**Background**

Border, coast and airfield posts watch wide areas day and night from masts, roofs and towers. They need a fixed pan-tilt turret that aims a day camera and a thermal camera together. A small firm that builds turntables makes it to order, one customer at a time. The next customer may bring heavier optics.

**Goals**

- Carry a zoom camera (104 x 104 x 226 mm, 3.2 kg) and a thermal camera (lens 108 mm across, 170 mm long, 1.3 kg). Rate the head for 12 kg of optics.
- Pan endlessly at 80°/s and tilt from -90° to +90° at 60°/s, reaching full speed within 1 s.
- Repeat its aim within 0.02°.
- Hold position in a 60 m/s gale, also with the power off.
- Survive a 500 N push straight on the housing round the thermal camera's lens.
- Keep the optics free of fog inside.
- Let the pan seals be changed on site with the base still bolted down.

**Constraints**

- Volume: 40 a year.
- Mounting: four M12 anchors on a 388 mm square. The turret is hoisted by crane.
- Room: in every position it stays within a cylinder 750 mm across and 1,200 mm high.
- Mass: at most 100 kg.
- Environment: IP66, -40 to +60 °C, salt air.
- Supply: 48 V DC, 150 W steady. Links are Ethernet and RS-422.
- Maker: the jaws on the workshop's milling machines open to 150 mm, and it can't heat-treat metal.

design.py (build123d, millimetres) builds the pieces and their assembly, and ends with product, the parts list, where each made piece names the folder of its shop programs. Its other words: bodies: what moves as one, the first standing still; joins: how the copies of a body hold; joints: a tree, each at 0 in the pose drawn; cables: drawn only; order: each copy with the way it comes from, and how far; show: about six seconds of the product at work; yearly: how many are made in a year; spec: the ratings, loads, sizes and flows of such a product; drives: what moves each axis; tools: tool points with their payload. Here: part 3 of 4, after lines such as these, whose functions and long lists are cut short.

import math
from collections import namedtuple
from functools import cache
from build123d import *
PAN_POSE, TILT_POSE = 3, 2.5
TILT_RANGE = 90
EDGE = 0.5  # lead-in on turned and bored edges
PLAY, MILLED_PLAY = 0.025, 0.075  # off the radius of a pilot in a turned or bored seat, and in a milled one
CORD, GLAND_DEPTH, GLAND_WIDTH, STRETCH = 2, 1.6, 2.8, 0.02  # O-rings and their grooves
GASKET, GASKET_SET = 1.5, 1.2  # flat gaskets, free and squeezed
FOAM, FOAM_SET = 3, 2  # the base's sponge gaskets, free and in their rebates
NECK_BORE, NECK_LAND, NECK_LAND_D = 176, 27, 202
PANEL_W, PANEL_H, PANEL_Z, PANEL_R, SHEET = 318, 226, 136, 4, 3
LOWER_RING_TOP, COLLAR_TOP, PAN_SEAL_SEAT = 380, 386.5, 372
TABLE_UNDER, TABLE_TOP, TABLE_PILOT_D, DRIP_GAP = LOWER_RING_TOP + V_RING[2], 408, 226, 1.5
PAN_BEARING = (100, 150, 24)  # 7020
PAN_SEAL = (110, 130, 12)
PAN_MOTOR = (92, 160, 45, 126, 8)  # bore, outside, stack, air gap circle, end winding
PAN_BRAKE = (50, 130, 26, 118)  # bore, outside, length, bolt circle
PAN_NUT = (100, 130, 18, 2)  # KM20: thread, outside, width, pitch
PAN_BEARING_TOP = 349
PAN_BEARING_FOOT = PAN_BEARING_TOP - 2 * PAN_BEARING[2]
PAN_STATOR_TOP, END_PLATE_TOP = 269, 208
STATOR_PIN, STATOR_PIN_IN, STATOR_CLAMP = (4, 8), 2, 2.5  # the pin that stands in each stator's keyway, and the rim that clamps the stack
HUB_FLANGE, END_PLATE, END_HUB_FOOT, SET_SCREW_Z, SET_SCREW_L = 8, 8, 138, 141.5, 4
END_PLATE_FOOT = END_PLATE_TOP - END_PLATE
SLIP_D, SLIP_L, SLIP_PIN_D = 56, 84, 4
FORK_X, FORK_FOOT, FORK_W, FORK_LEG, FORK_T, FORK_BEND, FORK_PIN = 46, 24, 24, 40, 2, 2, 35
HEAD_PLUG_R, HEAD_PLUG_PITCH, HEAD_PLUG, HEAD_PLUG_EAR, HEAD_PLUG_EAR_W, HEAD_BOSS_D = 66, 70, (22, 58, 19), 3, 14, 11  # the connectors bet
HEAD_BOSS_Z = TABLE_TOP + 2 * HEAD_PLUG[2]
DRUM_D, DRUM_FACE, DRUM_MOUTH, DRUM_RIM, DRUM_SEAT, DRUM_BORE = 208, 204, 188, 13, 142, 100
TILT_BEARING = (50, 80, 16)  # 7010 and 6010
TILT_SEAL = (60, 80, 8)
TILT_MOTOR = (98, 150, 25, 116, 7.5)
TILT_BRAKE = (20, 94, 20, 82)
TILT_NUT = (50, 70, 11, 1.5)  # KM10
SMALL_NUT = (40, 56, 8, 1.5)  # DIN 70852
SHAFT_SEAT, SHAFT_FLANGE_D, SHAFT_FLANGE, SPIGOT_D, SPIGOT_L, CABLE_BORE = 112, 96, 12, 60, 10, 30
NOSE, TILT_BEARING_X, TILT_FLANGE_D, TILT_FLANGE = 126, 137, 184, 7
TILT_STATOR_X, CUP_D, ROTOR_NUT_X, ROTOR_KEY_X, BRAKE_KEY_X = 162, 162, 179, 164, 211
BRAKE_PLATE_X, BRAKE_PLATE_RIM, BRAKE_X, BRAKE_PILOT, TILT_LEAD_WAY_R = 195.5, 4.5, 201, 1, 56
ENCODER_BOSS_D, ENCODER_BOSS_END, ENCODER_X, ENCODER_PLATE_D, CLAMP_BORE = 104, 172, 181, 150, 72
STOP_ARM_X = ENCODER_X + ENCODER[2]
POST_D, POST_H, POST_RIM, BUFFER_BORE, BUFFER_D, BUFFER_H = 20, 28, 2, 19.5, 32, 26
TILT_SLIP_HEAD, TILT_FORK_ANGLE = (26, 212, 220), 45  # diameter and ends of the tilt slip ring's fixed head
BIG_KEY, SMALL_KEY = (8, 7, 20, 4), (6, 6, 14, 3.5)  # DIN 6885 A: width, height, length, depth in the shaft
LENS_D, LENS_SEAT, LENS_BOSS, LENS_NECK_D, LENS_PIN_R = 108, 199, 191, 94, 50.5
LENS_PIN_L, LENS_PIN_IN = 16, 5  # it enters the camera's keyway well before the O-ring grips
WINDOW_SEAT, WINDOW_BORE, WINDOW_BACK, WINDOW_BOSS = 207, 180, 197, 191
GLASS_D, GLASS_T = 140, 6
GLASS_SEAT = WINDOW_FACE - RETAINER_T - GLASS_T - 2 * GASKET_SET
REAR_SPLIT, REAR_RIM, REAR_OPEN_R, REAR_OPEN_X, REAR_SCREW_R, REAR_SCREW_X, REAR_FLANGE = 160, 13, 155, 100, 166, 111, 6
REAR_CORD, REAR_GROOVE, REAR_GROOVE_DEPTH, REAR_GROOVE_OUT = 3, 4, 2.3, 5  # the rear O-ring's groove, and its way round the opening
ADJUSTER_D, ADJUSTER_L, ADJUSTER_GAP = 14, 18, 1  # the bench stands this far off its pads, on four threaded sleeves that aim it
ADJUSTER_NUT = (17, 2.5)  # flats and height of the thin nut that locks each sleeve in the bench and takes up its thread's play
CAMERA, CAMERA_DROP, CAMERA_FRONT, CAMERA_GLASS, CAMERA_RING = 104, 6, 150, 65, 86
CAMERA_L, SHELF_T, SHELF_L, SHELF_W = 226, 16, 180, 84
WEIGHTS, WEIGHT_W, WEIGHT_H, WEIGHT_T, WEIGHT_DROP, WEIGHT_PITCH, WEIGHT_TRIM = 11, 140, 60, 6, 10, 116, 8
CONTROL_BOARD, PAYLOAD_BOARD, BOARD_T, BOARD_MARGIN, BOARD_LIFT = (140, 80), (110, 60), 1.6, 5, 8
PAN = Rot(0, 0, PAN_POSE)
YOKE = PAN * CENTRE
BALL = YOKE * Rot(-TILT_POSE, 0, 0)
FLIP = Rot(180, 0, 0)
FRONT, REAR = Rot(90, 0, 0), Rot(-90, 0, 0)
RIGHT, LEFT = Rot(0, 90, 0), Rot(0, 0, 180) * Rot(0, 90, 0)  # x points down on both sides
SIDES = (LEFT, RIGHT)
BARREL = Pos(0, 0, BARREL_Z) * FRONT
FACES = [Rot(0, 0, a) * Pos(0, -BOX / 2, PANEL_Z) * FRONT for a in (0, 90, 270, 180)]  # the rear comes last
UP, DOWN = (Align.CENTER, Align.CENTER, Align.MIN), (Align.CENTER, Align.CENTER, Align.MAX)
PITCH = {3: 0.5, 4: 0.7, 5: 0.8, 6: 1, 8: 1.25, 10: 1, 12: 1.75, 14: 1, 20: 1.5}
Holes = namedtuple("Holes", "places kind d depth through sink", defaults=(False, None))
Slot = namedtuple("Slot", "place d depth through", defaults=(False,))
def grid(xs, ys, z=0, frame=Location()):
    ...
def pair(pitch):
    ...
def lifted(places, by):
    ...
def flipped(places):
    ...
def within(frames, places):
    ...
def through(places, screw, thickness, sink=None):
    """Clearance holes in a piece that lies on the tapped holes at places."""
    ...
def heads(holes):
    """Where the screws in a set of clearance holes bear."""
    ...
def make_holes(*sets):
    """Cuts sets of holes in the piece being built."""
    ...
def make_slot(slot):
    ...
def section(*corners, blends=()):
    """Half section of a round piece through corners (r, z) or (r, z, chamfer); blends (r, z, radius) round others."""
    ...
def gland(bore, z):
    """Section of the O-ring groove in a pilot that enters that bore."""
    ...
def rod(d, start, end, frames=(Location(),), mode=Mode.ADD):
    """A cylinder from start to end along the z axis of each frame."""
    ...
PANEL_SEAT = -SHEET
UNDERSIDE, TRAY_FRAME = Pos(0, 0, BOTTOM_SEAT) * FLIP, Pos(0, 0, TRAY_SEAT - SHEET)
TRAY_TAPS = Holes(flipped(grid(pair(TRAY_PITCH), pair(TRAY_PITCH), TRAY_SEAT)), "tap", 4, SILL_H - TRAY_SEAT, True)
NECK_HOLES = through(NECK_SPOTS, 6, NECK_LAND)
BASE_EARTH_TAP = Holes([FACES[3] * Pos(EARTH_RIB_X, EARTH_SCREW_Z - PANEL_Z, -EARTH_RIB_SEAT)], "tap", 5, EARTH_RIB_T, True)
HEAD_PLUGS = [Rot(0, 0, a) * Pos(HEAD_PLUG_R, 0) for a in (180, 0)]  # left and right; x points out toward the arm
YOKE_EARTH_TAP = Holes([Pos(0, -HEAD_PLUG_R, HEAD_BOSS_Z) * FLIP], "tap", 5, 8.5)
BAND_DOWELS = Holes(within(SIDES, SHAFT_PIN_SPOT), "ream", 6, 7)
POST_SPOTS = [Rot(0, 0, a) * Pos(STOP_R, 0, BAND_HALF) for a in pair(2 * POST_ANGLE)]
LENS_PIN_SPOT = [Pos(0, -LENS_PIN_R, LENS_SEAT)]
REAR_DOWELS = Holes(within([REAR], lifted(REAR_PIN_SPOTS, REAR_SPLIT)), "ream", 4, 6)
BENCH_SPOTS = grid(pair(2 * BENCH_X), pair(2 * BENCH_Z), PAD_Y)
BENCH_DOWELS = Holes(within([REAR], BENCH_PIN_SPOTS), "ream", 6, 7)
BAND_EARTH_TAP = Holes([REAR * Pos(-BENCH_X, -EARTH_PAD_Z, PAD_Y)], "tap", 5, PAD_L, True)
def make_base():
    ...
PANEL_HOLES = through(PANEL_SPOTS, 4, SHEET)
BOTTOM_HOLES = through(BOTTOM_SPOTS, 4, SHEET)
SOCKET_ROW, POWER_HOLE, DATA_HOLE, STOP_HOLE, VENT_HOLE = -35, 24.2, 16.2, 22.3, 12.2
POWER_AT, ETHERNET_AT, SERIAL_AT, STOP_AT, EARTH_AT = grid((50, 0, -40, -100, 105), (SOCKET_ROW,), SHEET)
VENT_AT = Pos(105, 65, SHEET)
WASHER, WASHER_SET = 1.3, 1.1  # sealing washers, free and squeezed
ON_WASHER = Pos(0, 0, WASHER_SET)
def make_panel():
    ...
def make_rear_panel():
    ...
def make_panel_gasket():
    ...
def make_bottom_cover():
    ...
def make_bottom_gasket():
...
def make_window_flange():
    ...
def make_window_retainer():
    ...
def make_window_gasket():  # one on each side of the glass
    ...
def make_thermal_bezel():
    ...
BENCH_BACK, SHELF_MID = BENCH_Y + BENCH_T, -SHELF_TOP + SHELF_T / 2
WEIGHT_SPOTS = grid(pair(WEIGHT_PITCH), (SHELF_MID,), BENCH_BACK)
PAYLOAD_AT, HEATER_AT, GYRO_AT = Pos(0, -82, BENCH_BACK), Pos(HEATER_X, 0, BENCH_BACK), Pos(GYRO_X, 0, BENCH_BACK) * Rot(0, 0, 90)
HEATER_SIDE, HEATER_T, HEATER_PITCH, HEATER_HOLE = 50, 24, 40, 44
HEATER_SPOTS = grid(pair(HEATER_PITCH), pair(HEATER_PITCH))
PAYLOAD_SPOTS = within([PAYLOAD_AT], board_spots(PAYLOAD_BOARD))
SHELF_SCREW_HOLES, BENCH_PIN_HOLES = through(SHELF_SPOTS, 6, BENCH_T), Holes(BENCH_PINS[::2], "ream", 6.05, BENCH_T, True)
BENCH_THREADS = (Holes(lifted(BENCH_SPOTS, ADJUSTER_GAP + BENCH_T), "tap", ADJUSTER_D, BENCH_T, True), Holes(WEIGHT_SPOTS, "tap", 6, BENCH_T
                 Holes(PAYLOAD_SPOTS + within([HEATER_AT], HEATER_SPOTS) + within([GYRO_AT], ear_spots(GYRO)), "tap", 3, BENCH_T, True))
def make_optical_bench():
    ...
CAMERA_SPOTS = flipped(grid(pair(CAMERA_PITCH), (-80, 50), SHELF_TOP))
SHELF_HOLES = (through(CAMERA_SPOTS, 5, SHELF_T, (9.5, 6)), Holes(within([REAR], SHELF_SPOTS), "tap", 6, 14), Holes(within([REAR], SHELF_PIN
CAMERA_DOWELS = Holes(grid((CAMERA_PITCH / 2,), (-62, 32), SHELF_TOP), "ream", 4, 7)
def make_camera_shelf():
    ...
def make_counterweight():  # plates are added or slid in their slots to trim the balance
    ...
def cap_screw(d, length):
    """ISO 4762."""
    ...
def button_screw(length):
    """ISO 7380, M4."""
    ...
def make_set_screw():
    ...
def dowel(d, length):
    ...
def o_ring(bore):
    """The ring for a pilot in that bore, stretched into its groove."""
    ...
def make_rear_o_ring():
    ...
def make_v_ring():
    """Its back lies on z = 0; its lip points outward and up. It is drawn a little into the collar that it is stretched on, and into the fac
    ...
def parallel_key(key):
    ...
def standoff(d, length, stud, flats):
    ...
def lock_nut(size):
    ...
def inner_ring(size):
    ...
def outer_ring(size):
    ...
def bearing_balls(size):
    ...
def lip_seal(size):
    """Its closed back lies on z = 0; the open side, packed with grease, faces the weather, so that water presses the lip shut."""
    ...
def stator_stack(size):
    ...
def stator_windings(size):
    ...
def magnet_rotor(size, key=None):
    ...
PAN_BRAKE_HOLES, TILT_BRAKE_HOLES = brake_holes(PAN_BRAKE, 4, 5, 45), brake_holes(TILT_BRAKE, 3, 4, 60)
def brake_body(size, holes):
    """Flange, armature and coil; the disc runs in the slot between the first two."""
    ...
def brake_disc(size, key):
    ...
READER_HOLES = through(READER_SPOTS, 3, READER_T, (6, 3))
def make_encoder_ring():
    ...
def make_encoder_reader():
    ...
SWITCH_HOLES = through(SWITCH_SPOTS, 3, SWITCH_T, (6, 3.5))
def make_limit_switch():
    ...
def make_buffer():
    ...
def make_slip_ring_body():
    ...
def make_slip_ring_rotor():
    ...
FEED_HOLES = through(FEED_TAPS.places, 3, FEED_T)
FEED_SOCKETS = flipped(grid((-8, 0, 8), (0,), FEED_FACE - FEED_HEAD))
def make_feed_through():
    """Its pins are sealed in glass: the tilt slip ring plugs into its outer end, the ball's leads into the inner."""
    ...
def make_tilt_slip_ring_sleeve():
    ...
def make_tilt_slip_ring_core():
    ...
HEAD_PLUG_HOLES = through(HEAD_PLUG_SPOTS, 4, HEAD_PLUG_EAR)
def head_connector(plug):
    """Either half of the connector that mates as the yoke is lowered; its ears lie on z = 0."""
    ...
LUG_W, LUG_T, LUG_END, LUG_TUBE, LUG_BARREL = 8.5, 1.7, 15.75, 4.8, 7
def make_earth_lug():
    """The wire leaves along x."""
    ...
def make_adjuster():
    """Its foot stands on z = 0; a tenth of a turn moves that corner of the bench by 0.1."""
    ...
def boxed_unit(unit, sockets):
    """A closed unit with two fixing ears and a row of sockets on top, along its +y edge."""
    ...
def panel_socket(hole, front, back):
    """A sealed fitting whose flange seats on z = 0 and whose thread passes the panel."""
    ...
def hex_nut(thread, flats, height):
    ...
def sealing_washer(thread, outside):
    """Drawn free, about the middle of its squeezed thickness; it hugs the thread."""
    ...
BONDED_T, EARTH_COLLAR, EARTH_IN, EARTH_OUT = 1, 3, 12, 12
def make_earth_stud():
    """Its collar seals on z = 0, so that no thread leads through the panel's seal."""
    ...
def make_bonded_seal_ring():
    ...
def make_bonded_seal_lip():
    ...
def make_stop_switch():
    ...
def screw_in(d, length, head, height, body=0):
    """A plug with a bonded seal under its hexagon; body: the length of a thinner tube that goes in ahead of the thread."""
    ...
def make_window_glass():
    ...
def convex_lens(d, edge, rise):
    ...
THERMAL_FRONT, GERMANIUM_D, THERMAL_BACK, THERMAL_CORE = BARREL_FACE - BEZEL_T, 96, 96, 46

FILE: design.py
def make_thermal_camera():
    """A 100 mm f/1.2 lens with its core behind it; a puller screws into the M100 x 1 filter thread in front."""
    r, neck, glass = LENS_D / 2 - MILLED_PLAY, LENS_NECK_D / 2 - 1, GERMANIUM_D / 2
    with BuildPart() as camera:
        revolve(section((0, THERMAL_FRONT - 14), (glass, THERMAL_FRONT - 14), (glass, THERMAL_FRONT - 6.9), (glass - 1, THERMAL_FRONT - 6.5), (glass - 1, THERMAL_FRONT - 5), (glass + 2, THERMAL_FRONT - 5),
                         (glass + 2, THERMAL_FRONT), (r, THERMAL_FRONT), (r, LENS_SEAT, EDGE),
                        (neck, LENS_SEAT), (neck, LENS_SEAT - 30), (30, THERMAL_BACK + 20), (30, THERMAL_BACK, 1), (0, THERMAL_BACK)), Axis.Z)
        revolve(gland(LENS_D, LENS_GLAND), Axis.Z, mode=Mode.SUBTRACT)
        with BuildSketch(*LENS_PIN_SPOT):  # the dowel's keyway, with a wide mouth
            with Locations((0, -2)):
                SlotCenterToCenter(4, 3.05, rotation=90)
        extrude(amount=LENS_PIN_L - LENS_PIN_IN + 1, mode=Mode.SUBTRACT)
        with Locations(*LENS_PIN_SPOT):
            Cone(3.5, 1.5, 3, align=UP, mode=Mode.SUBTRACT)
        with Locations((0, 0, THERMAL_BACK)):
            Box(THERMAL_CORE, THERMAL_CORE, THERMAL_CORE, align=DOWN)
    return camera.part


ZOOM_AXIS = Pos(0, 0, -CAMERA_DROP) * FRONT
CAMERA_TAPS = Holes(CAMERA_SPOTS, "tap", 5, 9)


def make_zoom_camera():
    with BuildPart() as camera:
        with BuildSketch(ZOOM_AXIS * Pos(0, 0, CAMERA_FRONT)):
            RectangleRounded(CAMERA, CAMERA, 3)
        extrude(amount=-CAMERA_L)
        with Locations(ZOOM_AXIS * Pos(0, 0, CAMERA_FRONT)):  # the lens ring, with its light baffles
            Cylinder(CAMERA_RING / 2, 6, align=UP)
            for d, front, back in ((CAMERA_RING - 6, 6, 3), (CAMERA_RING - 13, 3, -0.5), (CAMERA_GLASS - 2, -0.5, -1.7), (CAMERA_GLASS, -1.7, -5)):
                rod(d, front, back, mode=Mode.SUBTRACT)
        with Locations(ZOOM_AXIS * Pos(0, 0, CAMERA_FRONT - CAMERA_L)), GridLocations(18, 0, 3, 1):  # Ethernet, power with RS-485, and thermal video sockets
            Box(14, 12, 14, align=DOWN)
        hole, slot = flipped(CAMERA_DOWELS.places)
        make_holes(CAMERA_TAPS, Holes([hole], "ream", 4.02, 6))
        make_slot(Slot(slot * Rot(0, 0, 90), 4, 6))
    return camera.part


HEATER_HOLES = through(HEATER_SPOTS, 3, HEATER_T)

def make_fan_heater():
    with BuildPart() as heater:
        with BuildSketch():
            RectangleRounded(HEATER_SIDE, HEATER_SIDE, 4)
            Circle(HEATER_HOLE / 2, mode=Mode.SUBTRACT)
            Circle(11)
            with PolarLocations(0, 4):
                Rectangle(HEATER_HOLE + 2, 2)
        extrude(amount=HEATER_T)
        make_holes(HEATER_HOLES)
    return heater.part


# ---------------------------------------------------------------- assembly

SUNK = (GASKET_SET - GASKET) / 2  # a squeezed gasket stands this far into each face
IN_REBATE = Pos(0, 0, -(FOAM + FOAM_SET) / 2)
PANELS = lifted(FACES, PANEL_SEAT)
BACK = PANELS[3]
PAN_BEARINGS = [Pos(0, 0, PAN_BEARING_FOOT + k * PAN_BEARING[2]) for k in (1, 0)]
PAN_BRAKE_AT, TILT_BRAKE_AT = Pos(0, 0, END_PLATE_FOOT) * FLIP, Pos(0, 0, BRAKE_X)
ARMS, TRUNNIONS = [YOKE * side for side in SIDES], [BALL * side for side in SIDES]
(LEFT_ARM, RIGHT_ARM), (LEFT_SHAFT, RIGHT_SHAFT) = ARMS, TRUNNIONS
PAIR = [Pos(0, 0, TILT_BEARING_X + k * TILT_BEARING[2]) for k in (0, 1)]
READERS, FORKS = PAN_READERS + within([LEFT_ARM], TILT_READERS), [PAN_FORK_AT, LEFT_ARM * TILT_FORK_AT]
STATOR_PINS = PAN_STATOR_PIN.places + within([RIGHT_ARM], TILT_STATOR_PIN.places)
SET_SCREWS = within([PAN], PAN_SET_TAPS.places) + within([LEFT_SHAFT], TILT_SET_TAPS.places)
HEAD_SOCKETS_AT, HEAD_PLUGS_AT = within([PAN], lifted(HEAD_PLUGS, TABLE_TOP)), within([PAN], flipped(lifted(HEAD_PLUGS, HEAD_BOSS_Z)))
LUGS = [BASE_EARTH_TAP.places[0] * Rot(0, 0, 90), PAN * YOKE_EARTH_TAP.places[0] * Rot(0, 0, -90), BALL * BAND_EARTH_TAP.places[0] * Rot(0, 0, -90)]
WINDOW, THERMAL, BENCH = BALL * FRONT, BALL * BARREL, BALL * REAR
BOARD_FEET = within([TRAY_FRAME], CONTROL_SPOTS) + within([BENCH], PAYLOAD_SPOTS)
CONTROL, PAYLOAD = TRAY_FRAME * CONTROL_AT * Pos(0, 0, BOARD_LIFT), BENCH * PAYLOAD_AT * Pos(0, 0, BOARD_LIFT)
BEHIND = Pos(0, 0, -SHEET) * FLIP  # where the nut of a panel fitting bears

if __name__ == "__main__":
    panel, panel_gasket, window_gasket, set_screw = make_panel(), make_panel_gasket(), make_window_gasket(), make_set_screw()
    tilt_cover, side_cap, limit_switch, stop_post, buffer = make_tilt_cover(), make_side_cap(), make_limit_switch(), make_stop_post(), make_buffer()
    encoder_ring, encoder_reader, data_socket, counterweight = make_encoder_ring(), make_encoder_reader(), panel_socket(DATA_HOLE, 12, 15), make_counterweight()
    fork, earth_lug, adjuster, head_socket, head_plug = make_slip_ring_fork(), make_earth_lug(), make_adjuster(), head_connector(False), head_connector(True)
    assembly = Compound(children=[
        make_base(),  # Base-1
        *[p * IN_REBATE * panel_gasket for p in PANELS],  # Panel gasket
        *[p * panel for p in PANELS[:3]],  # Panel
        BACK * make_rear_panel(),  # Rear panel-1
        *[p * button_screw(10) for p in within(PANELS, heads(PANEL_HOLES))],  # Panel screw
        BACK * POWER_AT * sealing_washer(24, 36),  # Power socket seal-1
        BACK * POWER_AT * ON_WASHER * panel_socket(POWER_HOLE, 18, 20),  # Power socket-1
        BACK * POWER_AT * BEHIND * hex_nut(24, 29, 4),  # Power socket nut-1
        *[BACK * p * sealing_washer(16, 28) for p in (ETHERNET_AT, SERIAL_AT)],  # Data socket seal
        BACK * ETHERNET_AT * ON_WASHER * data_socket,  # Ethernet socket-1
        BACK * SERIAL_AT * ON_WASHER * data_socket,  # Serial socket-1
        *[BACK * p * BEHIND * hex_nut(16, 19, 3) for p in (ETHERNET_AT, SERIAL_AT)],  # Data socket nut
        BACK * STOP_AT * sealing_washer(22, 36),  # Stop switch seal-1
        BACK * STOP_AT * ON_WASHER * make_stop_switch(),  # Stop switch-1
        BACK * STOP_AT * BEHIND * hex_nut(22, 27, 4),  # Stop switch nut-1
        BACK * VENT_AT * sealing_washer(12, 28),  # Vent seal-1
        BACK * VENT_AT * ON_WASHER * screw_in(12, 10, 24, 8),  # Breather vent-1
        BACK * VENT_AT * BEHIND * hex_nut(12, 17, 4),  # Vent nut-1
        BACK * EARTH_AT * Pos(0, 0, BONDED_T) * make_earth_stud(),  # Earth stud-1
        BACK * EARTH_AT * make_bonded_seal_ring(),  # Earth seal ring-1
        BACK * EARTH_AT * make_bonded_seal_lip(),  # Earth seal lip-1
        *[BACK * EARTH_AT * p * hex_nut(6, 10, 5.2) for p in (BEHIND, Pos(0, 0, BONDED_T + EARTH_COLLAR))],  # Earth nut
        UNDERSIDE * IN_REBATE * make_bottom_gasket(),  # Bottom gasket-1
        UNDERSIDE * make_bottom_cover(),  # Bottom cover-1
        *[UNDERSIDE * p * button_screw(10) for p in heads(BOTTOM_HOLES)],  # Bottom screw
        TRAY_FRAME * make_tray(),  # Electronics tray-1
        *[p * button_screw(12) for p in lifted(TRAY_TAPS.places, SHEET)],  # Tray screw
        TRAY_FRAME * CONVERTER_AT * boxed_unit(CONVERTER, 4),  # Converter-1
        TRAY_FRAME * NETWORK_AT * boxed_unit(NETWORK, 3),  # Network switch-1
        TRAY_FRAME * SURGE_AT * boxed_unit(SURGE, 4),  # Surge protector-1
        TRAY_FRAME * GUARD_AT * boxed_unit(GUARD, 4),  # Data line protector-1
        *[TRAY_FRAME * p * boxed_unit(DRIVER, 5) for p in DRIVERS_AT],  # Servo driver
        *[p * earth_lug for p in LUGS],  # Earth lug
        *[p * cap_screw(5, 8) for p in lifted(LUGS, LUG_T)],  # Earth screw
        *[p * cap_screw(3, 6) for p in lifted(within([TRAY_FRAME], UNIT_SPOTS) + within([BENCH * GYRO_AT], ear_spots(GYRO)), EAR_T)],  # Unit screw
        *[p * standoff(3, BOARD_LIFT, 6, 5.5) for p in BOARD_FEET],  # Board standoff
        CONTROL * make_control_board(),  # Control board-1
        *[p * cap_screw(3, 6) for p in lifted(BOARD_FEET, BOARD_LIFT + BOARD_T)],  # Board screw
        make_pan_housing(),  # Pan housing-1
        Pos(0, 0, NECK_GLAND) * o_ring(NECK_BORE),  # Neck O-ring-1
        make_lower_seal_ring(),  # Lower seal ring-1
        Pos(0, 0, RING_GLAND) * o_ring(PAN_BEARING[1]),  # Seal ring O-ring-1
        Pos(0, 0, PAN_SEAL_SEAT) * lip_seal(PAN_SEAL),  # Pan lip seal-1
        Pos(0, 0, LOWER_RING_TOP) * make_v_ring(),  # V-ring-1
        *[p * cap_screw(6, 45) for p in heads(NECK_HOLES)],  # Neck screw
        *[p * cap_screw(5, 30) for p in heads(LOWER_RING_HOLES)],  # Seal ring screw
        Pos(0, 0, PAN_BEARING_TOP) * make_pan_shim(),  # Pan shim-1
        *[p * outer_ring(PAN_BEARING) for p in PAN_BEARINGS],  # Pan bearing outer ring
        *[PAN * p * bearing_balls(PAN_BEARING) for p in PAN_BEARINGS],  # Pan bearing balls
        *[p * inner_ring(PAN_BEARING) for p in PAN_BEARINGS],  # Pan bearing inner ring
        PAN * make_pan_shaft(),  # Pan shaft-1
        Pos(0, 0, SHAFT_GLAND) * o_ring(PAN_BEARING[0]),  # Pan shaft O-ring-1
        PAN * Pos(0, 0, PAN_BEARING_FOOT) * FLIP * lock_nut(PAN_NUT),  # Pan lock nut-1
        PAN_STATOR * stator_stack(PAN_MOTOR),  # Pan stator-1
        PAN_STATOR * stator_windings(PAN_MOTOR),  # Pan windings-1
        PAN * Pos(0, 0, PAN_STATOR_TOP - PAN_MOTOR[2]) * magnet_rotor(PAN_MOTOR, BIG_KEY),  # Pan rotor-1
        *[p * dowel(*STATOR_PIN) for p in flipped(STATOR_PINS)],  # Stator pin
        PAN * make_end_hub(),  # End hub-1
        *[PAN * p * cap_screw(4, 16) for p in heads(END_HUB_HOLES)],  # End hub screw
        make_end_plate(),  # End plate-1
        *[p * cap_screw(4, 16) for p in heads(END_PLATE_HOLES[0])],  # End plate screw
        PAN_BRAKE_AT * brake_body(PAN_BRAKE, PAN_BRAKE_HOLES),  # Pan brake body-1
        PAN * PAN_BRAKE_AT * brake_disc(PAN_BRAKE, BIG_KEY),  # Pan brake disc-1
        *[PAN_BRAKE_AT * p * cap_screw(5, 25) for p in heads(PAN_BRAKE_HOLES)],  # Pan brake screw
        SKIRT_PIN_SPOT[0] * Pos(0, 0, -7) * dowel(4, 12),  # Sensor plate dowel-1
        make_sensor_plate(),  # Sensor plate-1
        *[p * cap_screw(4, 16) for p in heads(SENSOR_PLATE_HOLES[0])],  # Sensor plate screw
        *[p * encoder_ring for p in (PAN * PAN_ENCODER_AT, LEFT_SHAFT * TILT_ENCODER_AT)],  # Encoder ring
        *[p * dowel(3, 8) for p in within(READERS, lifted(READER_PIN_SPOTS, -4.5))],  # Reader dowel
        *[p * encoder_reader for p in READERS],  # Encoder reader
        *[p * cap_screw(3, 10) for p in within(READERS, heads(READER_HOLES))],  # Reader screw
        *[p * lock_nut(SMALL_NUT) for p in (PAN * Pos(0, 0, END_HUB_NUT_Z) * FLIP, LEFT_SHAFT * Pos(0, 0, ARM_NUT_X), RIGHT_SHAFT * Pos(0, 0, ROTOR_NUT_X))],  # Small lock nut
        *[p * fork for p in FORKS],  # Slip ring fork
        *[p * cap_screw(4, 8) for p in within(FORKS, heads(FORK_HOLES))],  # Fork screw
        make_slip_ring_body(),  # Slip ring body-1
        PAN * make_slip_ring_rotor(),  # Slip ring rotor-1
        *[p * set_screw for p in lifted(SET_SCREWS, CABLE_BORE / 2 - PLAY + SET_SCREW_L - TAIL_R)],  # Set screw
        *[p * parallel_key(BIG_KEY) for p in (PAN * END_HUB_KEY, RIGHT_SHAFT * ROTOR_KEY, PAN * PAN_ROTOR_KEY)],  # Key
        PAN * make_pan_table(),  # Pan table-1
        Pos(0, 0, TABLE_GLAND) * o_ring(TABLE_PILOT_D),  # Table O-ring-1
        *[PAN * p * cap_screw(8, 20) for p in heads(TABLE_HOLES[0])],  # Table screw
        PAN * RIM_DOWEL.places[0] * Pos(0, 0, -RIM_DOWEL.depth) * dowel(6, 24),  # Yoke dowel-1
        *[p * head_socket for p in HEAD_SOCKETS_AT],  # Head socket
        *[p * head_plug for p in HEAD_PLUGS_AT],  # Head plug
        *[p * cap_screw(4, 10) for p in within(HEAD_SOCKETS_AT + HEAD_PLUGS_AT, heads(HEAD_PLUG_HOLES))],  # Connector screw
        PAN * make_yoke(),  # Yoke-1
        *[PAN * p * cap_screw(6, 20) for p in heads(RIM_HOLES)],  # Yoke screw
        *[p * Pos(0, 0, -7) * dowel(6, 12) for p in within([PAN], PAN_SHAFT_HOLES[1].places) + within([BALL], BAND_DOWELS.places + BENCH_DOWELS.places + SHELF_HOLES[2].places)],  # Dowel
        LEFT_ARM * make_encoder_housing(),  # Encoder housing-1
        RIGHT_ARM * make_motor_housing(),  # Motor housing-1
        *[p * o_ring(DRUM_BORE) for p in lifted(ARMS, NOSE_GLAND)],  # Housing O-ring
        *[p * lip_seal(TILT_SEAL) for p in flipped(lifted(ARMS, NOSE + TILT_SEAL[2]))],  # Tilt lip seal
        *[p * cap_screw(5, 16) for p in within(ARMS, heads(TILT_FLANGE_HOLES))],  # Housing screw
        LEFT_SHAFT * make_encoder_shaft(),  # Encoder shaft-1
        RIGHT_SHAFT * make_motor_shaft(),  # Motor shaft-1
        *[p * o_ring(SPIGOT_D) for p in lifted(TRUNNIONS, SPIGOT_GLAND)],  # Spigot O-ring
        *[p * cap_screw(6, 16) for p in within(TRUNNIONS, heads(SHAFT_HOLES[0]))],  # Shaft screw
        *[LEFT_ARM * p * outer_ring(TILT_BEARING) for p in PAIR],  # Locating bearing outer ring
        *[LEFT_ARM * p * bearing_balls(TILT_BEARING) for p in PAIR],  # Locating bearing balls
        *[LEFT_SHAFT * p * inner_ring(TILT_BEARING) for p in PAIR],  # Locating bearing inner ring
        LEFT_SHAFT * Pos(0, 0, PAIR_END) * lock_nut(TILT_NUT),  # Tilt lock nut-1
        LEFT_ARM * Pos(0, 0, PAIR_END) * make_tilt_shim(),  # Tilt shim-1
        LEFT_ARM * make_encoder_plate(),  # Encoder plate-1
        *[LEFT_ARM * p * cap_screw(4, 12) for p in heads(CLAMP_HOLES)],  # Encoder plate screw
        LEFT_SHAFT * Pos(0, 0, STOP_ARM_X) * make_stop_arm(),  # Stop arm-1
        LEFT_SHAFT * make_tilt_slip_ring_sleeve(),  # Tilt slip ring sleeve-1
        LEFT_ARM * make_tilt_slip_ring_core(),  # Tilt slip ring core-1
        *[RIGHT_SHAFT * p * stop_post for p in POST_SPOTS],  # Stop post
        *[RIGHT_SHAFT * p * buffer for p in POST_SPOTS],  # Buffer
        *[RIGHT_SHAFT * p * cap_screw(8, 40) for p in lifted(POST_SPOTS, POST_H)],  # Stop post screw
        *[LEFT_ARM * p * limit_switch for p in SWITCHES_AT],  # Limit sensor
        *[LEFT_ARM * p * cap_screw(3, 10) for p in within(SWITCHES_AT, heads(SWITCH_HOLES))],  # Limit sensor screw
        RIGHT_ARM * PAIR[0] * outer_ring(TILT_BEARING),  # Floating bearing outer ring-1
        RIGHT_ARM * PAIR[0] * bearing_balls(TILT_BEARING),  # Floating bearing balls-1
        RIGHT_SHAFT * PAIR[0] * inner_ring(TILT_BEARING),  # Floating bearing inner ring-1
        RIGHT_SHAFT * make_rotor_hub(),  # Rotor hub-1
        RIGHT_ARM * TILT_STATOR * stator_stack(TILT_MOTOR),  # Tilt stator-1
        RIGHT_ARM * TILT_STATOR * stator_windings(TILT_MOTOR),  # Tilt windings-1
        RIGHT_SHAFT * TILT_STATOR * magnet_rotor(TILT_MOTOR),  # Tilt rotor-1
        RIGHT_ARM * make_brake_plate(),  # Brake plate-1
        *[RIGHT_ARM * p * cap_screw(3, 10) for p in heads(BRAKE_PLATE_HOLES[0])],  # Brake plate screw
        RIGHT_SHAFT * BRAKE_KEY * parallel_key(SMALL_KEY),  # Brake key-1
        RIGHT_ARM * TILT_BRAKE_AT * brake_body(TILT_BRAKE, TILT_BRAKE_HOLES),  # Tilt brake body-1
        RIGHT_SHAFT * TILT_BRAKE_AT * brake_disc(TILT_BRAKE, SMALL_KEY),  # Tilt brake disc-1
        *[RIGHT_ARM * TILT_BRAKE_AT * p * cap_screw(4, 20) for p in heads(TILT_BRAKE_HOLES)],  # Tilt brake screw
        *[p * tilt_cover for p in ARMS],  # Tilt cover
        *[p * o_ring(DRUM_MOUTH) for p in lifted(ARMS, COVER_GLAND)],  # Cover O-ring
        *[p * button_screw(12) for p in within(ARMS, heads(TILT_COVER_HOLES[0]))],  # Tilt cover screw
        *[p * side_cap for p in ARMS],  # Side cap
        *[p * cap_screw(4, 12) for p in within(ARMS, heads(CAP_HOLES))],  # Side cap screw
        BALL * make_centre_band(),  # Centre band-1
        LEFT_SHAFT * make_feed_through(),  # Feed-through-1
        LEFT_SHAFT * Pos(0, 0, FEED_GLAND) * o_ring(CABLE_BORE),  # Feed-through O-ring-1
        *[LEFT_SHAFT * p * cap_screw(3, 8) for p in heads(FEED_HOLES)],  # Feed-through screw
        WINDOW * make_window_flange(),  # Window flange-1
        WINDOW * Pos(0, 0, WINDOW_GLAND) * o_ring(WINDOW_BORE),  # Window O-ring-1
        *[WINDOW * Pos(0, 0, GLASS_SEAT + SUNK + k * (GLASS_T + GASKET_SET)) * window_gasket for k in (0, 1)],  # Window gasket
        WINDOW * Pos(0, 0, GLASS_SEAT + GASKET_SET) * make_window_glass(),  # Window glass-1
        WINDOW * make_window_retainer(),  # Window retainer-1
        *[WINDOW * p * cap_screw(4, 10) for p in heads(RETAINER_HOLES)],  # Retainer screw
        *[WINDOW * p * cap_screw(5, 12) for p in heads(WINDOW_HOLES)],  # Window screw
        THERMAL * LENS_PIN_SPOT[0] * Pos(0, 0, -LENS_PIN_IN) * dowel(3, LENS_PIN_L),  # Lens dowel-1
        THERMAL * make_thermal_camera(),  # Thermal camera-1
        THERMAL * Pos(0, 0, THERMAL_FRONT - 14) * convex_lens(GERMANIUM_D, 7, 8),  # Germanium lens-1
        THERMAL * Pos(0, 0, LENS_GLAND) * o_ring(LENS_D),  # Lens O-ring-1
        THERMAL * make_thermal_bezel(),  # Thermal bezel-1
        *[THERMAL * p * cap_screw(3, 8) for p in heads(BEZEL_HOLES)],  # Bezel screw
        BENCH * make_optical_bench(),  # Optical bench-1
        *[BENCH * p * adjuster for p in BENCH_SPOTS],  # Bench adjuster
        *[BENCH * p * hex_nut(ADJUSTER_D, *ADJUSTER_NUT) for p in BENCH_THREADS[0].places],  # Adjuster lock nut
        *[BENCH * p * cap_screw(6, 30) for p in lifted(BENCH_SPOTS, ADJUSTER_L)],  # Bench screw
        *[BENCH * p * cap_screw(6, 20) for p in heads(SHELF_SCREW_HOLES)],  # Shelf screw
        *[BALL * p * dowel(4, 12) for p in lifted(CAMERA_DOWELS.places, -CAMERA_DOWELS.depth)],  # Camera dowel
        BALL * make_camera_shelf(),  # Camera shelf-1
        BALL * make_zoom_camera(),  # Zoom camera-1
        BALL * ZOOM_AXIS * Pos(0, 0, CAMERA_FRONT - 5) * convex_lens(CAMERA_GLASS, 3, 4),  # Zoom lens-1
        *[BALL * p * cap_screw(5, 16) for p in heads(SHELF_HOLES[0])],  # Camera screw
        *[BENCH * Pos(0, SHELF_MID, BENCH_BACK + k * WEIGHT_T) * counterweight for k in range(WEIGHTS)],  # Counterweight
        *[BENCH * p * cap_screw(6, 80) for p in lifted(WEIGHT_SPOTS, WEIGHTS * WEIGHT_T)],  # Counterweight screw
        PAYLOAD * make_payload_board(),  # Payload board-1
        BENCH * HEATER_AT * make_fan_heater(),  # Fan heater-1
        *[BENCH * HEATER_AT * p * cap_screw(3, 30) for p in heads(HEATER_HOLES)],  # Heater screw
        BENCH * GYRO_AT * boxed_unit(GYRO, 1),  # Gyro-1
        BENCH * Pos(0, 0, REAR_SPLIT - REAR_GROOVE_DEPTH) * make_rear_o_ring(),  # Rear O-ring-1
        *[BALL * p * Pos(0, 0, -6) * dowel(4, 12) for p in REAR_DOWELS.places],  # Cover dowel
        BENCH * make_rear_cover(),  # Rear cover-1
        *[BENCH * p * cap_screw(4, 12) for holes in REAR_COVER_HOLES for p in heads(holes)],  # Rear cover screw
        BENCH * PORTS[0] * screw_in(10, 12, 17, 6),  # Fill valve-1
        BENCH * PORTS[1] * screw_in(20, 12, 24, 6, 48),  # Desiccant cartridge-1
    ])


# ---------------------------------------------------------------- product

GREEN, PALE, BLACK, BARE = "#35583a paint", "#7d9268 paint", "black paint", "anodised aluminium"
CAST, BAR, PLATE, STAINLESS = "aluminium A356", "aluminium 6061-T6", "aluminium 5052-H32", "stainless steel 304"


def made(material, finish, *names):
    return {name: {"folder": name.lower().replace(" ", "_"), "material": material, "finish": finish} for name in names}


def bought(what, material, finish, grams, *threads):
    return {"bought": what, "material": material, "finish": finish, "grams": grams, **({"threads": list(threads)} if threads else {})}


def standard(what, finish, *names):
    return {name: {"bought": what, "material": "stainless steel A2", "finish": finish} for name in names}


def thread(male, d, pitch, start, end, at=Location()):
    return {"male": male, "d": d, "pitch": pitch, "from": spot(at, 0, 0, start), "to": spot(at, 0, 0, end)}


def spot(frame, x=0, y=0, z=0):
    return [round(v, 3) for v in (frame * Pos(x, y, z)).position]


def way(frame, x=0, y=0, z=1):
    return [round(v, 6) for v in ((frame * Pos(x, y, z)).position - frame.position).normalized()]


def bearing(name, what, inner, balls, outer):
    return {f"{name} {part}": bought(what, "bearing steel", "ground steel", grams) for part, grams in (("inner ring", inner), ("balls", balls), ("outer ring", outer))}


def motor(name, what, stack, windings, rotor):
    return {f"{name} stator": bought(what, "laminated silicon steel", "steel", stack), f"{name} windings": bought(what, "copper, potted", "copper", windings),
            f"{name} rotor": bought(what, "steel ring with neodymium magnets", "nickel", rotor)}


def nut(what, d, pitch, height, grams, material="brass, nickel plated"):
    return bought(what, material, "nickel", grams, thread(False, d, pitch, 0, height))

def seal_ring(name, bore):
    return {name: {"bought": f"ORING {round((bore - 2 * GLAND_DEPTH) * (1 - STRETCH))}x{CORD}", "material": "rubber EPDM", "finish": "black rubber"}}


def sealing_screw(d, length, grams):
    return bought(f"sealing socket screw M{d} x {length}, with an O-ring under its head", "stainless steel A2", "stainless steel", grams, thread(True, d, PITCH[d], 0, -length))


def copies(name, last, first=1):
    return [f"{name}-{k}" for k in range(first, last + 1)]


def single(*names):
    return [name if name[-1].isdigit() else f"{name}-1" for name in names]


def put(what, frame=Location(), travel=60, sign=1):
    """A step that comes in against the z axis of a frame."""
    return {"put": [what] if isinstance(what, str) else what, "from": way(frame, z=sign), "travel": travel}


def group(name, first, *steps):
    return {"group": name, "steps": [{"put": [first]}, *steps]}


def rings_of(name, k=1):
    return [f"{name} {part}-{k}" for part in ("inner ring", "balls", "outer ring")]


def at(body, frame, point=(0, 0, 0), heading=(0, 0, 1)):
    return [body, spot(frame, *point), way(frame, *heading)]


def into(body, frame, point=(0, 0, 0)):
    return at(body, frame, point, (0, 0, -1))


def cable(d, colour, *stations):
    return {"d": d, "finish": f"{colour} rubber", "through": list(stations)}


def link(d, colour, start, end, height):
    """A cable in the base that arches from one socket to another."""
    a, b = start.position, end.position
    return cable(d, colour, at("base", start), at("base", Pos((a.X + b.X) / 2, (a.Y + b.Y) / 2, height), heading=(b.X - a.X, b.Y - a.Y, 0)), into("base", end))


def sockets(frame, unit, count):
    return grid([18 * (k - (count - 1) / 2) for k in range(count)], (unit.width / 2 - 9,), unit.height - 2, frame)


def up_the_shaft(side, x, y):
    """From the pan slip ring's rotor to the left or right socket on the table."""
    s = (-1, 1)[side]
    return [at("yoke", PAN, (x, y, END_HUB_FOOT + 14)), at("yoke", PAN, (x, y, TABLE_TOP - 10)), at("yoke", PAN, (x + s * 28, y, TABLE_TOP + 17), (s, 0, 0)),
            at("yoke", HEAD_SOCKETS_AT[side], (-HEAD_PLUG[0] / 2, s * y, HEAD_PLUG[2] - 4), (1, 0, 0))]


def up_the_arm(side, y, lane):
    """From the left or right plug in the hub up that arm, as far as its drum."""
    s = (-1, 1)[side]
    return [at("yoke", PAN, (s * (HEAD_PLUG_R + HEAD_PLUG[0] / 2), y, HEAD_BOSS_Z - 9), (s, 0, 0)), at("yoke", PAN, (s * 164, lane, 520)), at("yoke", PAN, (s * 168, lane, 605))]


def to_the_tilt_slip_ring(y, angle):
    """Up the left arm, over the encoder and under the cover; nothing on this way turns with the ball."""
    way_in = LEFT_ARM * Rot(0, 0, angle)
    return [*up_the_arm(0, y, round(-92 * math.sin(math.radians(angle)))), at("yoke", way_in, (92, 0, 177), (-1, 0, 0.7)), at("yoke", way_in, (62, 0, 203), (-1, 0, 0.6)),
            at("yoke", way_in, (TILT_SLIP_HEAD[0] / 2, 0, ENCODER_X + FORK_PIN), (-1, 0, 0))]


def into_lug(body, k):
    return at(body, LUGS[k], (LUG_END, 0, LUG_TUBE / 2), (-1, 0, 0))


# Where the boards' keyed sockets stand
CONTROL_PLUGS = {"supply": (-42, -30), "serial": (-10, 30), "stop": (-42, 30), "pan driver": (60, 0), "tilt driver": (-60, 0), "pan brake": (12, 30), "tilt brake": (24, 30), "slip ring": (44, 30)}
PAYLOAD_PLUGS = {"supply": (-30, 20), "zoom": (-4, 20), "heater": (32, 20), "thermal": (0, -21), "gyro": (-32, -21)}
ON_CONTROL = {name: CONTROL * Pos(*xy, BOARD_T) for name, xy in CONTROL_PLUGS.items()}
ON_PAYLOAD = {name: PAYLOAD * Pos(*xy, BOARD_T) for name, xy in PAYLOAD_PLUGS.items()}
ON_CONVERTER, ON_NETWORK, ON_SURGE, ON_GUARD = (sockets(TRAY_FRAME * p, unit, count) for p, unit, count in (
    (CONVERTER_AT, CONVERTER, 4), (NETWORK_AT, NETWORK, 3), (SURGE_AT, SURGE, 4), (GUARD_AT, GUARD, 4)))
ON_FEED = within([LEFT_SHAFT], FEED_SOCKETS)
ON_PAN_DRIVER, ON_TILT_DRIVER = (sockets(TRAY_FRAME * p, DRIVER, 5) for p in DRIVERS_AT)
ON_ZOOM = grid((-18, 0, 18), (CAMERA_DROP,), CAMERA_L - CAMERA_FRONT + 14, BENCH)
ON_CORE = flipped(grid(pair(20), (0,), THERMAL_BACK - THERMAL_CORE, THERMAL))


def on_slip_ring(angle, z=92):
    return Rot(0, 0, angle) * Pos(SLIP_D / 2, 0, z) * RIGHT


BODY = Location()
PAN_BRAKE_NAME, TILT_BRAKE_NAME = "flat spring-applied holding brake 20 N m, 24 V 18 W, bore 50 with keyway 8, 130 x 26", "flat spring-applied holding brake 12 N m, 24 V 19 W, bore 20 with keyway 6, 94 x 20"
ENCODER_NAME, BONDED_NAME = "absolute ring encoder and reader 81, bore 40, 20 bit, BiSS-C, 5 V", "bonded seal M6, 6.7 x 11 x 1, nitrile, 400 bar"
SLIP_NAME = "slip ring 30 ways, 6 x 10 A and 24 signal with 100 Mbit Ethernet, 56 x 84"
TILT_SLIP_NAME = "capsule slip ring 12 ways, 3 x 6 A and 9 signal with 100 Mbit Ethernet, 30 x 112, with a keyed plug on its end"
ZOOM_NAME = "zoom network camera 1920 x 1080, 10 to 360 mm, with video input and RS-485 pan-tilt port, 12 V 10 W"
THERMAL_NAME = "thermal camera 640 x 512 with 100 mm f/1.2 germanium lens, motor focus, RS-485, 12 V 4 W"

product = {
    "name": "Electro-optical pan-tilt turret",
    "yearly": 40,
    "pieces": {
        **made(CAST, GREEN, "Base", "Yoke", "Side cap", "Centre band", "Rear cover"),  # the foundry ages them to T6, and impregnates and leak tests the ball's two
        **made(PLATE, GREEN, "Panel", "Rear panel", "Bottom cover"),
        **made(PLATE, BARE, "Electronics tray", "Slip ring fork"),
        **made(BAR, GREEN, "Pan housing", "Lower seal ring", "Pan table"),
        **made(BAR, PALE, "Window flange", "Window retainer", "Thermal bezel"),
        **made(BAR, BARE, "End hub", "End plate", "Sensor plate", "Encoder housing", "Motor housing", "Encoder plate", "Brake plate", "Stop post", "Tilt cover"),
        **made(BAR, BLACK, "Optical bench", "Camera shelf"),
        **made(STAINLESS, "stainless steel", "Pan shaft", "Encoder shaft", "Motor shaft", "Pan shim", "Tilt shim"),
        **made("mild steel S235", "zinc steel", "Rotor hub", "Stop arm", "Counterweight"),
        **made("foam", "black foam", "Panel gasket", "Bottom gasket"),  # closed-cell EPDM sponge
        **made("silicone", "black silicone", "Window gasket"),
        **made("FR4", "green", "Control board", "Payload board"),
        **standard("ISO7380 M4x10", GREEN, "Panel screw"),
        **standard("ISO7380 M4x10", "stainless steel", "Bottom screw"),
        **standard("ISO7380 M4x12", "stainless steel", "Tray screw", "Tilt cover screw"),
        **standard("ISO4762 M3x6", "stainless steel", "Board screw", "Unit screw"),
        **standard("ISO4762 M3x8", PALE, "Bezel screw"),
        **standard("ISO4762 M3x8", "stainless steel", "Feed-through screw"),
        **standard("ISO4762 M3x10", "stainless steel", "Reader screw", "Limit sensor screw", "Brake plate screw"),
        **standard("ISO4762 M3x30", "stainless steel", "Heater screw"),
        **standard("ISO4762 M4x8", "stainless steel", "Fork screw"),
        **standard("ISO4762 M4x10", PALE, "Retainer screw"),
        **standard("ISO4762 M4x10", "stainless steel", "Connector screw"),
        **standard("ISO4762 M4x12", "stainless steel", "Encoder plate screw", "Side cap screw", "Rear cover screw"),
        **standard("ISO4762 M4x16", "stainless steel", "End hub screw", "End plate screw", "Sensor plate screw"),
        **standard("ISO4762 M4x20", "stainless steel", "Tilt brake screw"),
        **standard("ISO4762 M5x8", "stainless steel", "Earth screw"),
        **standard("ISO4762 M5x12", "blackened steel", "Window screw"),
        **standard("ISO4762 M5x16", "stainless steel", "Housing screw", "Camera screw"),
        **standard("ISO4762 M5x25", "stainless steel", "Pan brake screw"),
        **standard("ISO4762 M6x16", "stainless steel", "Shaft screw"),
        **standard("ISO4762 M6x20", "stainless steel", "Shelf screw", "Yoke screw"),
        **standard("ISO4762 M6x30", "stainless steel", "Bench screw"),
        **standard("ISO4762 M6x80", "stainless steel", "Counterweight screw"),
        **standard("ISO4762 M8x20", "stainless steel", "Table screw"),
        **standard("ISO4762 M8x40", "stainless steel", "Stop post screw"),
        "Seal ring screw": sealing_screw(5, 30, 6),
        "Neck screw": sealing_screw(6, 45, 12),
        **standard("ISO4026 M3x4", "stainless steel", "Set screw"),
        **standard("ISO4032 M6", "stainless steel", "Earth nut"),  # each clamps an earth lead's lug, which is left out
        **standard("ISO2338 6x12", "stainless steel", "Dowel"),
        **standard("ISO2338 6x24", "stainless steel", "Yoke dowel"),
        **standard("ISO2338 4x12", "stainless steel", "Cover dowel", "Camera dowel", "Sensor plate dowel"),
        **standard("ISO2338 4x8", "stainless steel", "Stator pin"),
        **standard("ISO2338 3x16", "stainless steel", "Lens dowel"),
        **standard("ISO2338 3x8", "stainless steel", "Reader dowel"),
        **seal_ring("Neck O-ring", NECK_BORE), **seal_ring("Seal ring O-ring", PAN_BEARING[1]), **seal_ring("Pan shaft O-ring", PAN_BEARING[0]),
        **seal_ring("Housing O-ring", DRUM_BORE), **seal_ring("Spigot O-ring", SPIGOT_D), **seal_ring("Cover O-ring", DRUM_MOUTH),
        **seal_ring("Window O-ring", WINDOW_BORE), **seal_ring("Lens O-ring", LENS_D), **seal_ring("Table O-ring", TABLE_PILOT_D), **seal_ring("Feed-through O-ring", CABLE_BORE),
        "Rear O-ring": bought("O-ring 295 x 3, laid in its groove", "rubber EPDM", "black rubber", 8),
        **bearing("Pan bearing", "angular contact ball bearing 7020 AC, 100 x 150 x 24, sealed and greased, matched for back to back", 430, 270, 550),
        **bearing("Locating bearing", "angular contact ball bearing 7010 AC, 50 x 80 x 16, sealed and greased, matched for back to back", 85, 55, 115),
        **bearing("Floating bearing", "deep groove ball bearing 6010-2RZ, 50 x 80 x 16", 90, 50, 120),
        **motor("Pan", "frameless torque motor 160 x 45, bore 92, keyways in stator and rotor, 15 N m at 4 A, 40 N m at 10 A, 48 V", 1500, 950, 1300),
        **motor("Tilt", "frameless torque motor 150 x 25, bore 98, keyway in the stator, 9 N m at 3 A, 25 N m at 8.5 A, 48 V", 877, 710, 603),
        "Pan brake body": bought(PAN_BRAKE_NAME, "steel, copper coil", "zinc steel", 1450),
        "Pan brake disc": bought(PAN_BRAKE_NAME, "steel hub, aluminium disc with linings", "black linings", 330),
        "Tilt brake body": bought(TILT_BRAKE_NAME, "steel, copper coil", "zinc steel", 650),
        "Tilt brake disc": bought(TILT_BRAKE_NAME, "steel hub, aluminium disc with linings", "black linings", 110),
        "Encoder ring": bought(ENCODER_NAME, "stainless steel with a magnetic scale", "steel", 160),
        "Encoder reader": bought(ENCODER_NAME, "zinc die casting", "zinc", 32),
        "Slip ring body": bought(SLIP_NAME, "aluminium, gold brushes", BLACK, 310),
        "Slip ring rotor": bought(SLIP_NAME, "aluminium, gold rings", "aluminium", 155),
        "Tilt slip ring sleeve": bought(TILT_SLIP_NAME, "aluminium, gold brushes", BLACK, 90),
        "Tilt slip ring core": bought(TILT_SLIP_NAME, "aluminium, gold rings", "aluminium", 55),
        "Feed-through": bought("hermetic feed-through connector, 12 pins of 7 A, flange 48, spigot 30, keyed sockets on both sides", "stainless steel, glass", "stainless steel", 95),
        "Head socket": bought("blind-mate connector socket, 4 x 16 A and 22 signal contacts, floating insert, 22 x 58", "zinc shell, pbt insert", "nickel", 45),
        "Head plug": bought("blind-mate connector plug, 4 x 16 A and 22 signal contacts, 22 x 58", "zinc shell, pbt insert", "nickel", 50),
        "Earth lug": bought("bare ring terminal 4 mm2, M5", "copper, tinned", "tin", 1.5),
        "Bench adjuster": bought("levelling sleeve M14x1, bore 6.6, 18 long, 11 across flats", "stainless steel", "stainless steel", 15, thread(True, ADJUSTER_D, 1, 0, ADJUSTER_L - 5)),
        "Adjuster lock nut": nut("thin nut M14x1, hexagon 17, 2.5 thick", ADJUSTER_D, 1, ADJUSTER_NUT[1], 2),
        "Limit sensor": bought("inductive proximity limit sensor 26 x 8 x 9.5, 24 V, 2.5 mm, PNP, NC", "pbt", "orange plastic", 8),
        "Buffer": bought("buffer sleeve 19.5 x 32 x 26, 90 Shore A", "polyurethane rubber", "black rubber", 15),
        "Pan lip seal": bought("rotary shaft seal 110 x 130 x 12, type A, low friction, stainless spring", "rubber", "black rubber", 90),
        "V-ring": bought("V-ring seal V-140L", "rubber EPDM", "black rubber", 17),
        "Tilt lip seal": bought("rotary shaft seal 60 x 80 x 8, type A, nbr, stainless spring", "rubber", "black rubber", 39),
        "Pan lock nut": nut("lock nut KM20 M100x2", PAN_NUT[0], PAN_NUT[3], PAN_NUT[2], 680, "steel"),
        "Tilt lock nut": nut("lock nut KM10 M50x1.5", TILT_NUT[0], TILT_NUT[3], TILT_NUT[2], 140, "steel"),
        "Small lock nut": nut("slotted lock nut DIN70852 M40x1.5, 56 x 8", SMALL_NUT[0], SMALL_NUT[3], SMALL_NUT[2], 66, "steel"),
        "Key": bought("parallel key DIN6885 A 8x7x20", "steel C45", "steel", 8),
        "Brake key": bought("parallel key DIN6885 A 6x6x14", "steel C45", "steel", 4),
        "Board standoff": bought("male-female hexagon standoff M3 x 8 + 6, 5.5 across flats, brass", "brass", "brass", 2, thread(True, 3, 0.5, 0, -6), thread(False, 3, 0.5, BOARD_LIFT, 2)),
        "Power socket": bought("sealed circular power connector M24, 3 pins, 63 V 16 A, IP67", "brass, nickel plated", "nickel", 60, thread(True, 24, 1.5, 0, -20)),
        "Ethernet socket": bought("sealed Ethernet socket M12 D-coded, front mount M16, IP67", "brass, nickel plated", "nickel", 21, thread(True, 16, 1.5, 0, -15)),
        "Serial socket": bought("sealed RS-422 socket M12 A-coded, 8 pins, front mount M16, IP67", "brass, nickel plated", "nickel", 21, thread(True, 16, 1.5, 0, -15)),
        "Stop switch": bought("low emergency stop button 22 mm, 30 mm head, latching, 2 NC, 24 V 3 A, IP67", "pa66", "red plastic", 45, thread(True, 22, 1.5, 0, -14)),
        "Breather vent": bought("membrane breather vent M12x1.5, IP67", "stainless steel", "stainless steel", 12, thread(True, 12, 1.5, 0, -10)),
        **{name: bought(f"sealing washer {size} x {WASHER}", "rubber EPDM", "black rubber", 1) for name, size in (
            ("Vent seal", "M12, 28"), ("Data socket seal", "M16, 28"), ("Stop switch seal", "M22, 36"), ("Power socket seal", "M24, 36"))},
        "Earth stud": bought("feed-through earth stud M6 with collar, 13 across flats", "stainless steel A2", "stainless steel", 8, thread(True, 6, 1, 0, -EARTH_IN), thread(True, 6, 1, EARTH_COLLAR, EARTH_OUT)),
        "Earth seal ring": bought(BONDED_NAME, "zinc steel", "zinc steel", 0.32),
        "Earth seal lip": bought(BONDED_NAME, "rubber", "black rubber", 0.02),
        "Power socket nut": nut("panel nut M24x1.5", 24, 1.5, 4, 9),
        "Data socket nut": nut("panel nut M16x1.5", 16, 1.5, 3, 3),
        "Stop switch nut": nut("panel nut M22x1.5", 22, 1.5, 4, 8),
        "Vent nut": nut("panel nut M12x1.5", 12, 1.5, 4, 4),
        "Converter": bought("DC-DC converter 48 V to 24 V, 150 W, conduction cooled", "aluminium case", "aluminium", 520),
        "Network switch": bought("Ethernet switch module, 3 ports, 24 V 2 W", "steel case", "grey paint", 130),
        "Surge protector": bought("surge protector and filter 48 V 16 A, 4 kV, with 15 A fuse and three outputs", "aluminium case", "blue paint", 170),
        "Data line protector": bought("surge protector for one Ethernet and one RS-422 line, gas tubes and diodes, 4 kV", "aluminium case", "blue paint", 120),
        "Servo driver": bought("servo driver 48 V, 6 A, 15 A peak, two BiSS-C inputs, CAN, two-channel safe torque off", "aluminium case", BLACK, 190),
        "Gyro": bought("two-axis rate gyro module, 12 V 0.5 W, serial", "aluminium case", "gold anodised aluminium", 45),
        "Fan heater": bought("PTC fan heater 50 x 50 x 24, 24 V 40 W, with thermostat and thermal fuse", "pps and aluminium", "black plastic", 70),
        "Zoom camera": bought(ZOOM_NAME, "aluminium case", BLACK, 3100, *[thread(False, 5, 0.8, 0, -CAMERA_TAPS.depth, p) for p in CAMERA_SPOTS]),
        "Zoom lens": bought(ZOOM_NAME, "glass", "#d9a585 plastic", 80),  # coated glass
        "Thermal camera": bought(THERMAL_NAME, "aluminium case", BLACK, 950),
        "Germanium lens": bought(THERMAL_NAME, "germanium", "#14141c plastic", 350),  # germanium with a hard carbon coat
        "Window glass": bought("optical window 140 x 6, anti-reflection coated", "glass", "clear", 232),
        "Fill valve": bought("nitrogen fill valve M10x1 with bonded seal and cap", "stainless steel", "stainless steel", 16, thread(True, 10, 1, 0, -12)),
        "Desiccant cartridge": bought("desiccant cartridge M20x1.5 with bonded seal and two-way relief valve, 70 mbar", "aluminium", "aluminium", 35, thread(True, 20, 1.5, 0, -12)),
    },
    "bodies": {
        "base": ["Base-1"],
        "yoke": single("Yoke", "Pan shaft", "Pan shaft O-ring", "Pan lock nut", "Pan rotor", "End hub", "Pan brake disc", "Encoder ring-1", "Small lock nut-1", "Slip ring rotor", "Key-1", "Key-3",
                       "Dowel-1", "Pan table", "Table O-ring", "Yoke dowel", "Earth lug-2", "Earth screw-2", "Encoder housing", "Motor housing", "Tilt shim", "Encoder plate",
                       "Slip ring fork-2", "Tilt slip ring core", "Floating bearing outer ring", "Tilt stator", "Tilt windings", "Stator pin-2", "Brake plate", "Tilt brake body")
        + [c for name, n in (("Pan bearing inner ring", 2), ("Pan bearing balls", 2), ("End hub screw", 6), ("Set screw", 2), ("Table screw", 8), ("Yoke screw", 12), ("Head socket", 2), ("Head plug", 2),
                             ("Connector screw", 8), ("Housing O-ring", 2), ("Tilt lip seal", 2), ("Housing screw", 16), ("Locating bearing outer ring", 2), ("Encoder plate screw", 6),
                             ("Limit sensor", 2), ("Limit sensor screw", 4), ("Brake plate screw", 8), ("Tilt brake screw", 3), ("Tilt cover", 2), ("Cover O-ring", 2), ("Tilt cover screw", 16),
                             ("Side cap", 2), ("Side cap screw", 8)) for c in copies(name, n)]
        + copies("Encoder reader", 4, 3) + copies("Reader screw", 8, 5) + copies("Reader dowel", 8, 5) + copies("Fork screw", 4, 3),
        "ball": single("Centre band", "Encoder shaft", "Motor shaft", "Tilt lock nut", "Encoder ring-2", "Small lock nut-2", "Small lock nut-3", "Stop arm", "Key-2", "Brake key",
                       "Floating bearing inner ring", "Floating bearing balls", "Rotor hub", "Tilt rotor", "Tilt brake disc", "Feed-through", "Feed-through O-ring", "Tilt slip ring sleeve",
                       "Earth lug-3", "Earth screw-3", "Window flange", "Window O-ring", "Window glass", "Window retainer",
                       "Thermal camera", "Germanium lens", "Lens O-ring", "Lens dowel", "Thermal bezel", "Optical bench", "Camera shelf", "Zoom camera", "Zoom lens", "Payload board",
                       "Fan heater", "Gyro", "Rear O-ring", "Rear cover", "Fill valve", "Desiccant cartridge")
        + [c for name, n in (("Spigot O-ring", 2), ("Shaft screw", 12), ("Locating bearing inner ring", 2), ("Locating bearing balls", 2), ("Feed-through screw", 3), ("Stop post", 2), ("Buffer", 2),
                             ("Stop post screw", 2), ("Window gasket", 2), ("Retainer screw", 12), ("Window screw", 16), ("Bezel screw", 6), ("Bench adjuster", 4), ("Bench screw", 4), ("Shelf screw", 3),
                             ("Adjuster lock nut", 4), ("Camera dowel", 2), ("Camera screw", 4), ("Counterweight", WEIGHTS), ("Counterweight screw", 2), ("Heater screw", 4), ("Cover dowel", 2), ("Rear cover screw", 16))
           for c in copies(name, n)]
        + copies("Dowel", 7, 2) + copies("Set screw", 4, 3) + copies("Unit screw", 28, 25) + copies("Board standoff", 8, 5) + copies("Board screw", 8, 5),
    },
    # Every screw and lock nut goes in with threadlocker; no join says so
    # Lip seals and dowels are drawn at their nominal size, and press by the oversize that they are sold with
    "joins": [
        *[[ring_copy, "Pan shaft-1", "press"] for ring_copy in copies("Pan bearing inner ring", 2)],
        *[[ring_copy, "Encoder shaft-1", "press"] for ring_copy in copies("Locating bearing inner ring", 2)],
        ["Floating bearing inner ring-1", "Motor shaft-1", "press"],
        ["Pan lip seal-1", "Lower seal ring-1", "press"], ["Tilt lip seal-1", "Encoder housing-1", "press"], ["Tilt lip seal-2", "Motor housing-1", "press"],
        ["Tilt rotor-1", "Rotor hub-1", "glue"],
        ["Stator pin-1", "Pan housing-1", "press"], ["Stator pin-2", "Motor housing-1", "press"],
        ["Dowel-1", "Pan shaft-1", "press"], ["Yoke dowel-1", "Pan table-1", "press"], ["Sensor plate dowel-1", "End plate-1", "press"],
        *[[pin, "Sensor plate-1", "press"] for pin in copies("Reader dowel", 4)], *[[pin, "Encoder plate-1", "press"] for pin in copies("Reader dowel", 8, 5)],
        *[[pin, "Centre band-1", "press"] for pin in copies("Dowel", 5, 2) + copies("Cover dowel", 2) + ["Lens dowel-1"]],
        *[[pin, "Camera shelf-1", "press"] for pin in copies("Dowel", 7, 6) + copies("Camera dowel", 2)],
    ],
    "joints": [
        {"name": "pan", "type": "hinge", "on": "base", "moves": "yoke", "at": [0, 0, PAN_BEARING_TOP - PAN_BEARING[2]], "axis": [0, 0, 1]},
        {"name": "tilt", "type": "hinge", "on": "yoke", "moves": "ball", "at": spot(YOKE), "axis": way(LEFT_ARM), "range": [-TILT_RANGE - TILT_POSE, TILT_RANGE - TILT_POSE]},  # the controller's limits
    ],
    "drives": [
        {"joint": "pan", "by": ["Pan stator-1", "Pan rotor-1"], "rated": 15, "peak": 40, "speed": 80, "brake": True},
        {"joint": "tilt", "by": ["Tilt stator-1", "Tilt rotor-1"], "rated": 9, "peak": 25, "speed": 60, "brake": True},
    ],
    "tools": [{"on": "Optical bench-1", "at": spot(BALL, 0, -30, 0), "payload_kg": 7.5}],  # the ball is rated for 12 kg of optics, of which 4.5 are fitted
    # 48 V, 3 A steady and 10.5 A peak: power socket, surge protector with its 15 A fuse, then both servo drivers and the converter.
    # 24 V, 6 A from the converter: control board with both brakes (1.7 A), network switch, and through the slip ring the payload board (2.5 A).
    # 12 V, 1.3 A from the payload board: both cameras and the gyro. 5 V for each encoder comes from its driver.
    # Pan motor (10 A peak) and both pan readers: servo driver 1. Tilt motor (8.5 A peak) and both tilt readers: servo driver 2, through the pan slip ring and up the right and left arm.
    # Pan brake, tilt brake, both limit sensors and the gyro's line: control board. Fan heater: payload board. Video: zoom camera, both slip rings, network switch, data line protector, Ethernet socket.
    # One RS-485 bus joins control board, zoom camera and thermal camera: the RS-422 host zooms and focuses through the board, the Ethernet host pans and tilts through the zoom camera.
    # The stop button has two channels, each to one torque-off input of both drivers; either alone also closes the brakes. The board reads both, and stays stopped until both have opened and the host resets it.
    # Pan slip ring: tilt phases, 24 V, its return and earth on the six power ways; Ethernet (4), tilt readers (10, on one 5 V pair), brake (2), limit sensors (4), gyro (2) and camera bus (2) on the others.
    # Tilt slip ring and feed-through: 24 V, its return, earth, Ethernet, gyro and camera bus. No cable is twisted or bent by either axis.
    # Earth: stud, base, tray with both protectors, pan slip ring, yoke, tilt slip ring, band; each lug lies on bare metal.
    # The harness parts at the two connectors in the hub, where the pan slip ring's contacts unclip, and at the feed-through; the yoke's leads are laid through its open hub before it is lowered.
    # The plugs at the cables' ends, and the ties that bundle them, are left out
    "cables": [
        cable(7, "red", into("base", BACK * POWER_AT * ON_WASHER, (0, 0, -20)), into("base", ON_SURGE[3])),
        link(6, "red", ON_SURGE[1], ON_PAN_DRIVER[4], 108),
        link(6, "red", ON_SURGE[2], ON_TILT_DRIVER[4], 84),
        cable(5, "red", at("base", ON_SURGE[0]), at("base", BODY, (-62, 30, 104), (0, -1, 0)), at("base", BODY, (-50, -30, 104), (0.4, -1, 0)), into("base", ON_CONVERTER[0])),
        link(4, "orange", ON_CONVERTER[1], ON_CONTROL["supply"], 68),
        cable(4, "orange", at("base", ON_CONVERTER[3]), at("base", BODY, (62, -20, 78), (0.3, 1, 0)), at("base", BODY, (62, 52, 74), (-0.5, 1, -0.1)), into("base", ON_NETWORK[0])),
        cable(6, "orange", at("base", ON_CONVERTER[2]), into("base", on_slip_ring(-82))),
        cable(5, "blue", into("base", BACK * ETHERNET_AT * ON_WASHER, (0, 0, -15)), into("base", ON_GUARD[3])),
        link(5, "blue", ON_GUARD[1], ON_NETWORK[2], 70),
        cable(5, "blue", at("base", ON_NETWORK[1]), into("base", on_slip_ring(72))),
        cable(4, "grey", into("base", BACK * SERIAL_AT * ON_WASHER, (0, 0, -15)), into("base", ON_GUARD[2])),
        link(4, "grey", ON_GUARD[0], ON_CONTROL["serial"], 58),
        cable(5, "yellow", into("base", BACK * STOP_AT * ON_WASHER, (0, 0, -40)), at("base", BODY, (10, 112, 122), (-1, -0.7, 0)), at("base", BODY, (-40, 52, 80), (-0.2, -0.7, -1)), into("base", ON_CONTROL["stop"])),
        link(4, "grey", ON_CONTROL["pan driver"], ON_PAN_DRIVER[2], 58),
        link(4, "grey", ON_CONTROL["tilt driver"], ON_TILT_DRIVER[2], 68),
        cable(4, "green", at("base", BACK * EARTH_AT, (0, -3, BONDED_T - EARTH_IN + 1.4), (0, -1, 0)), into_lug("base", 0)),
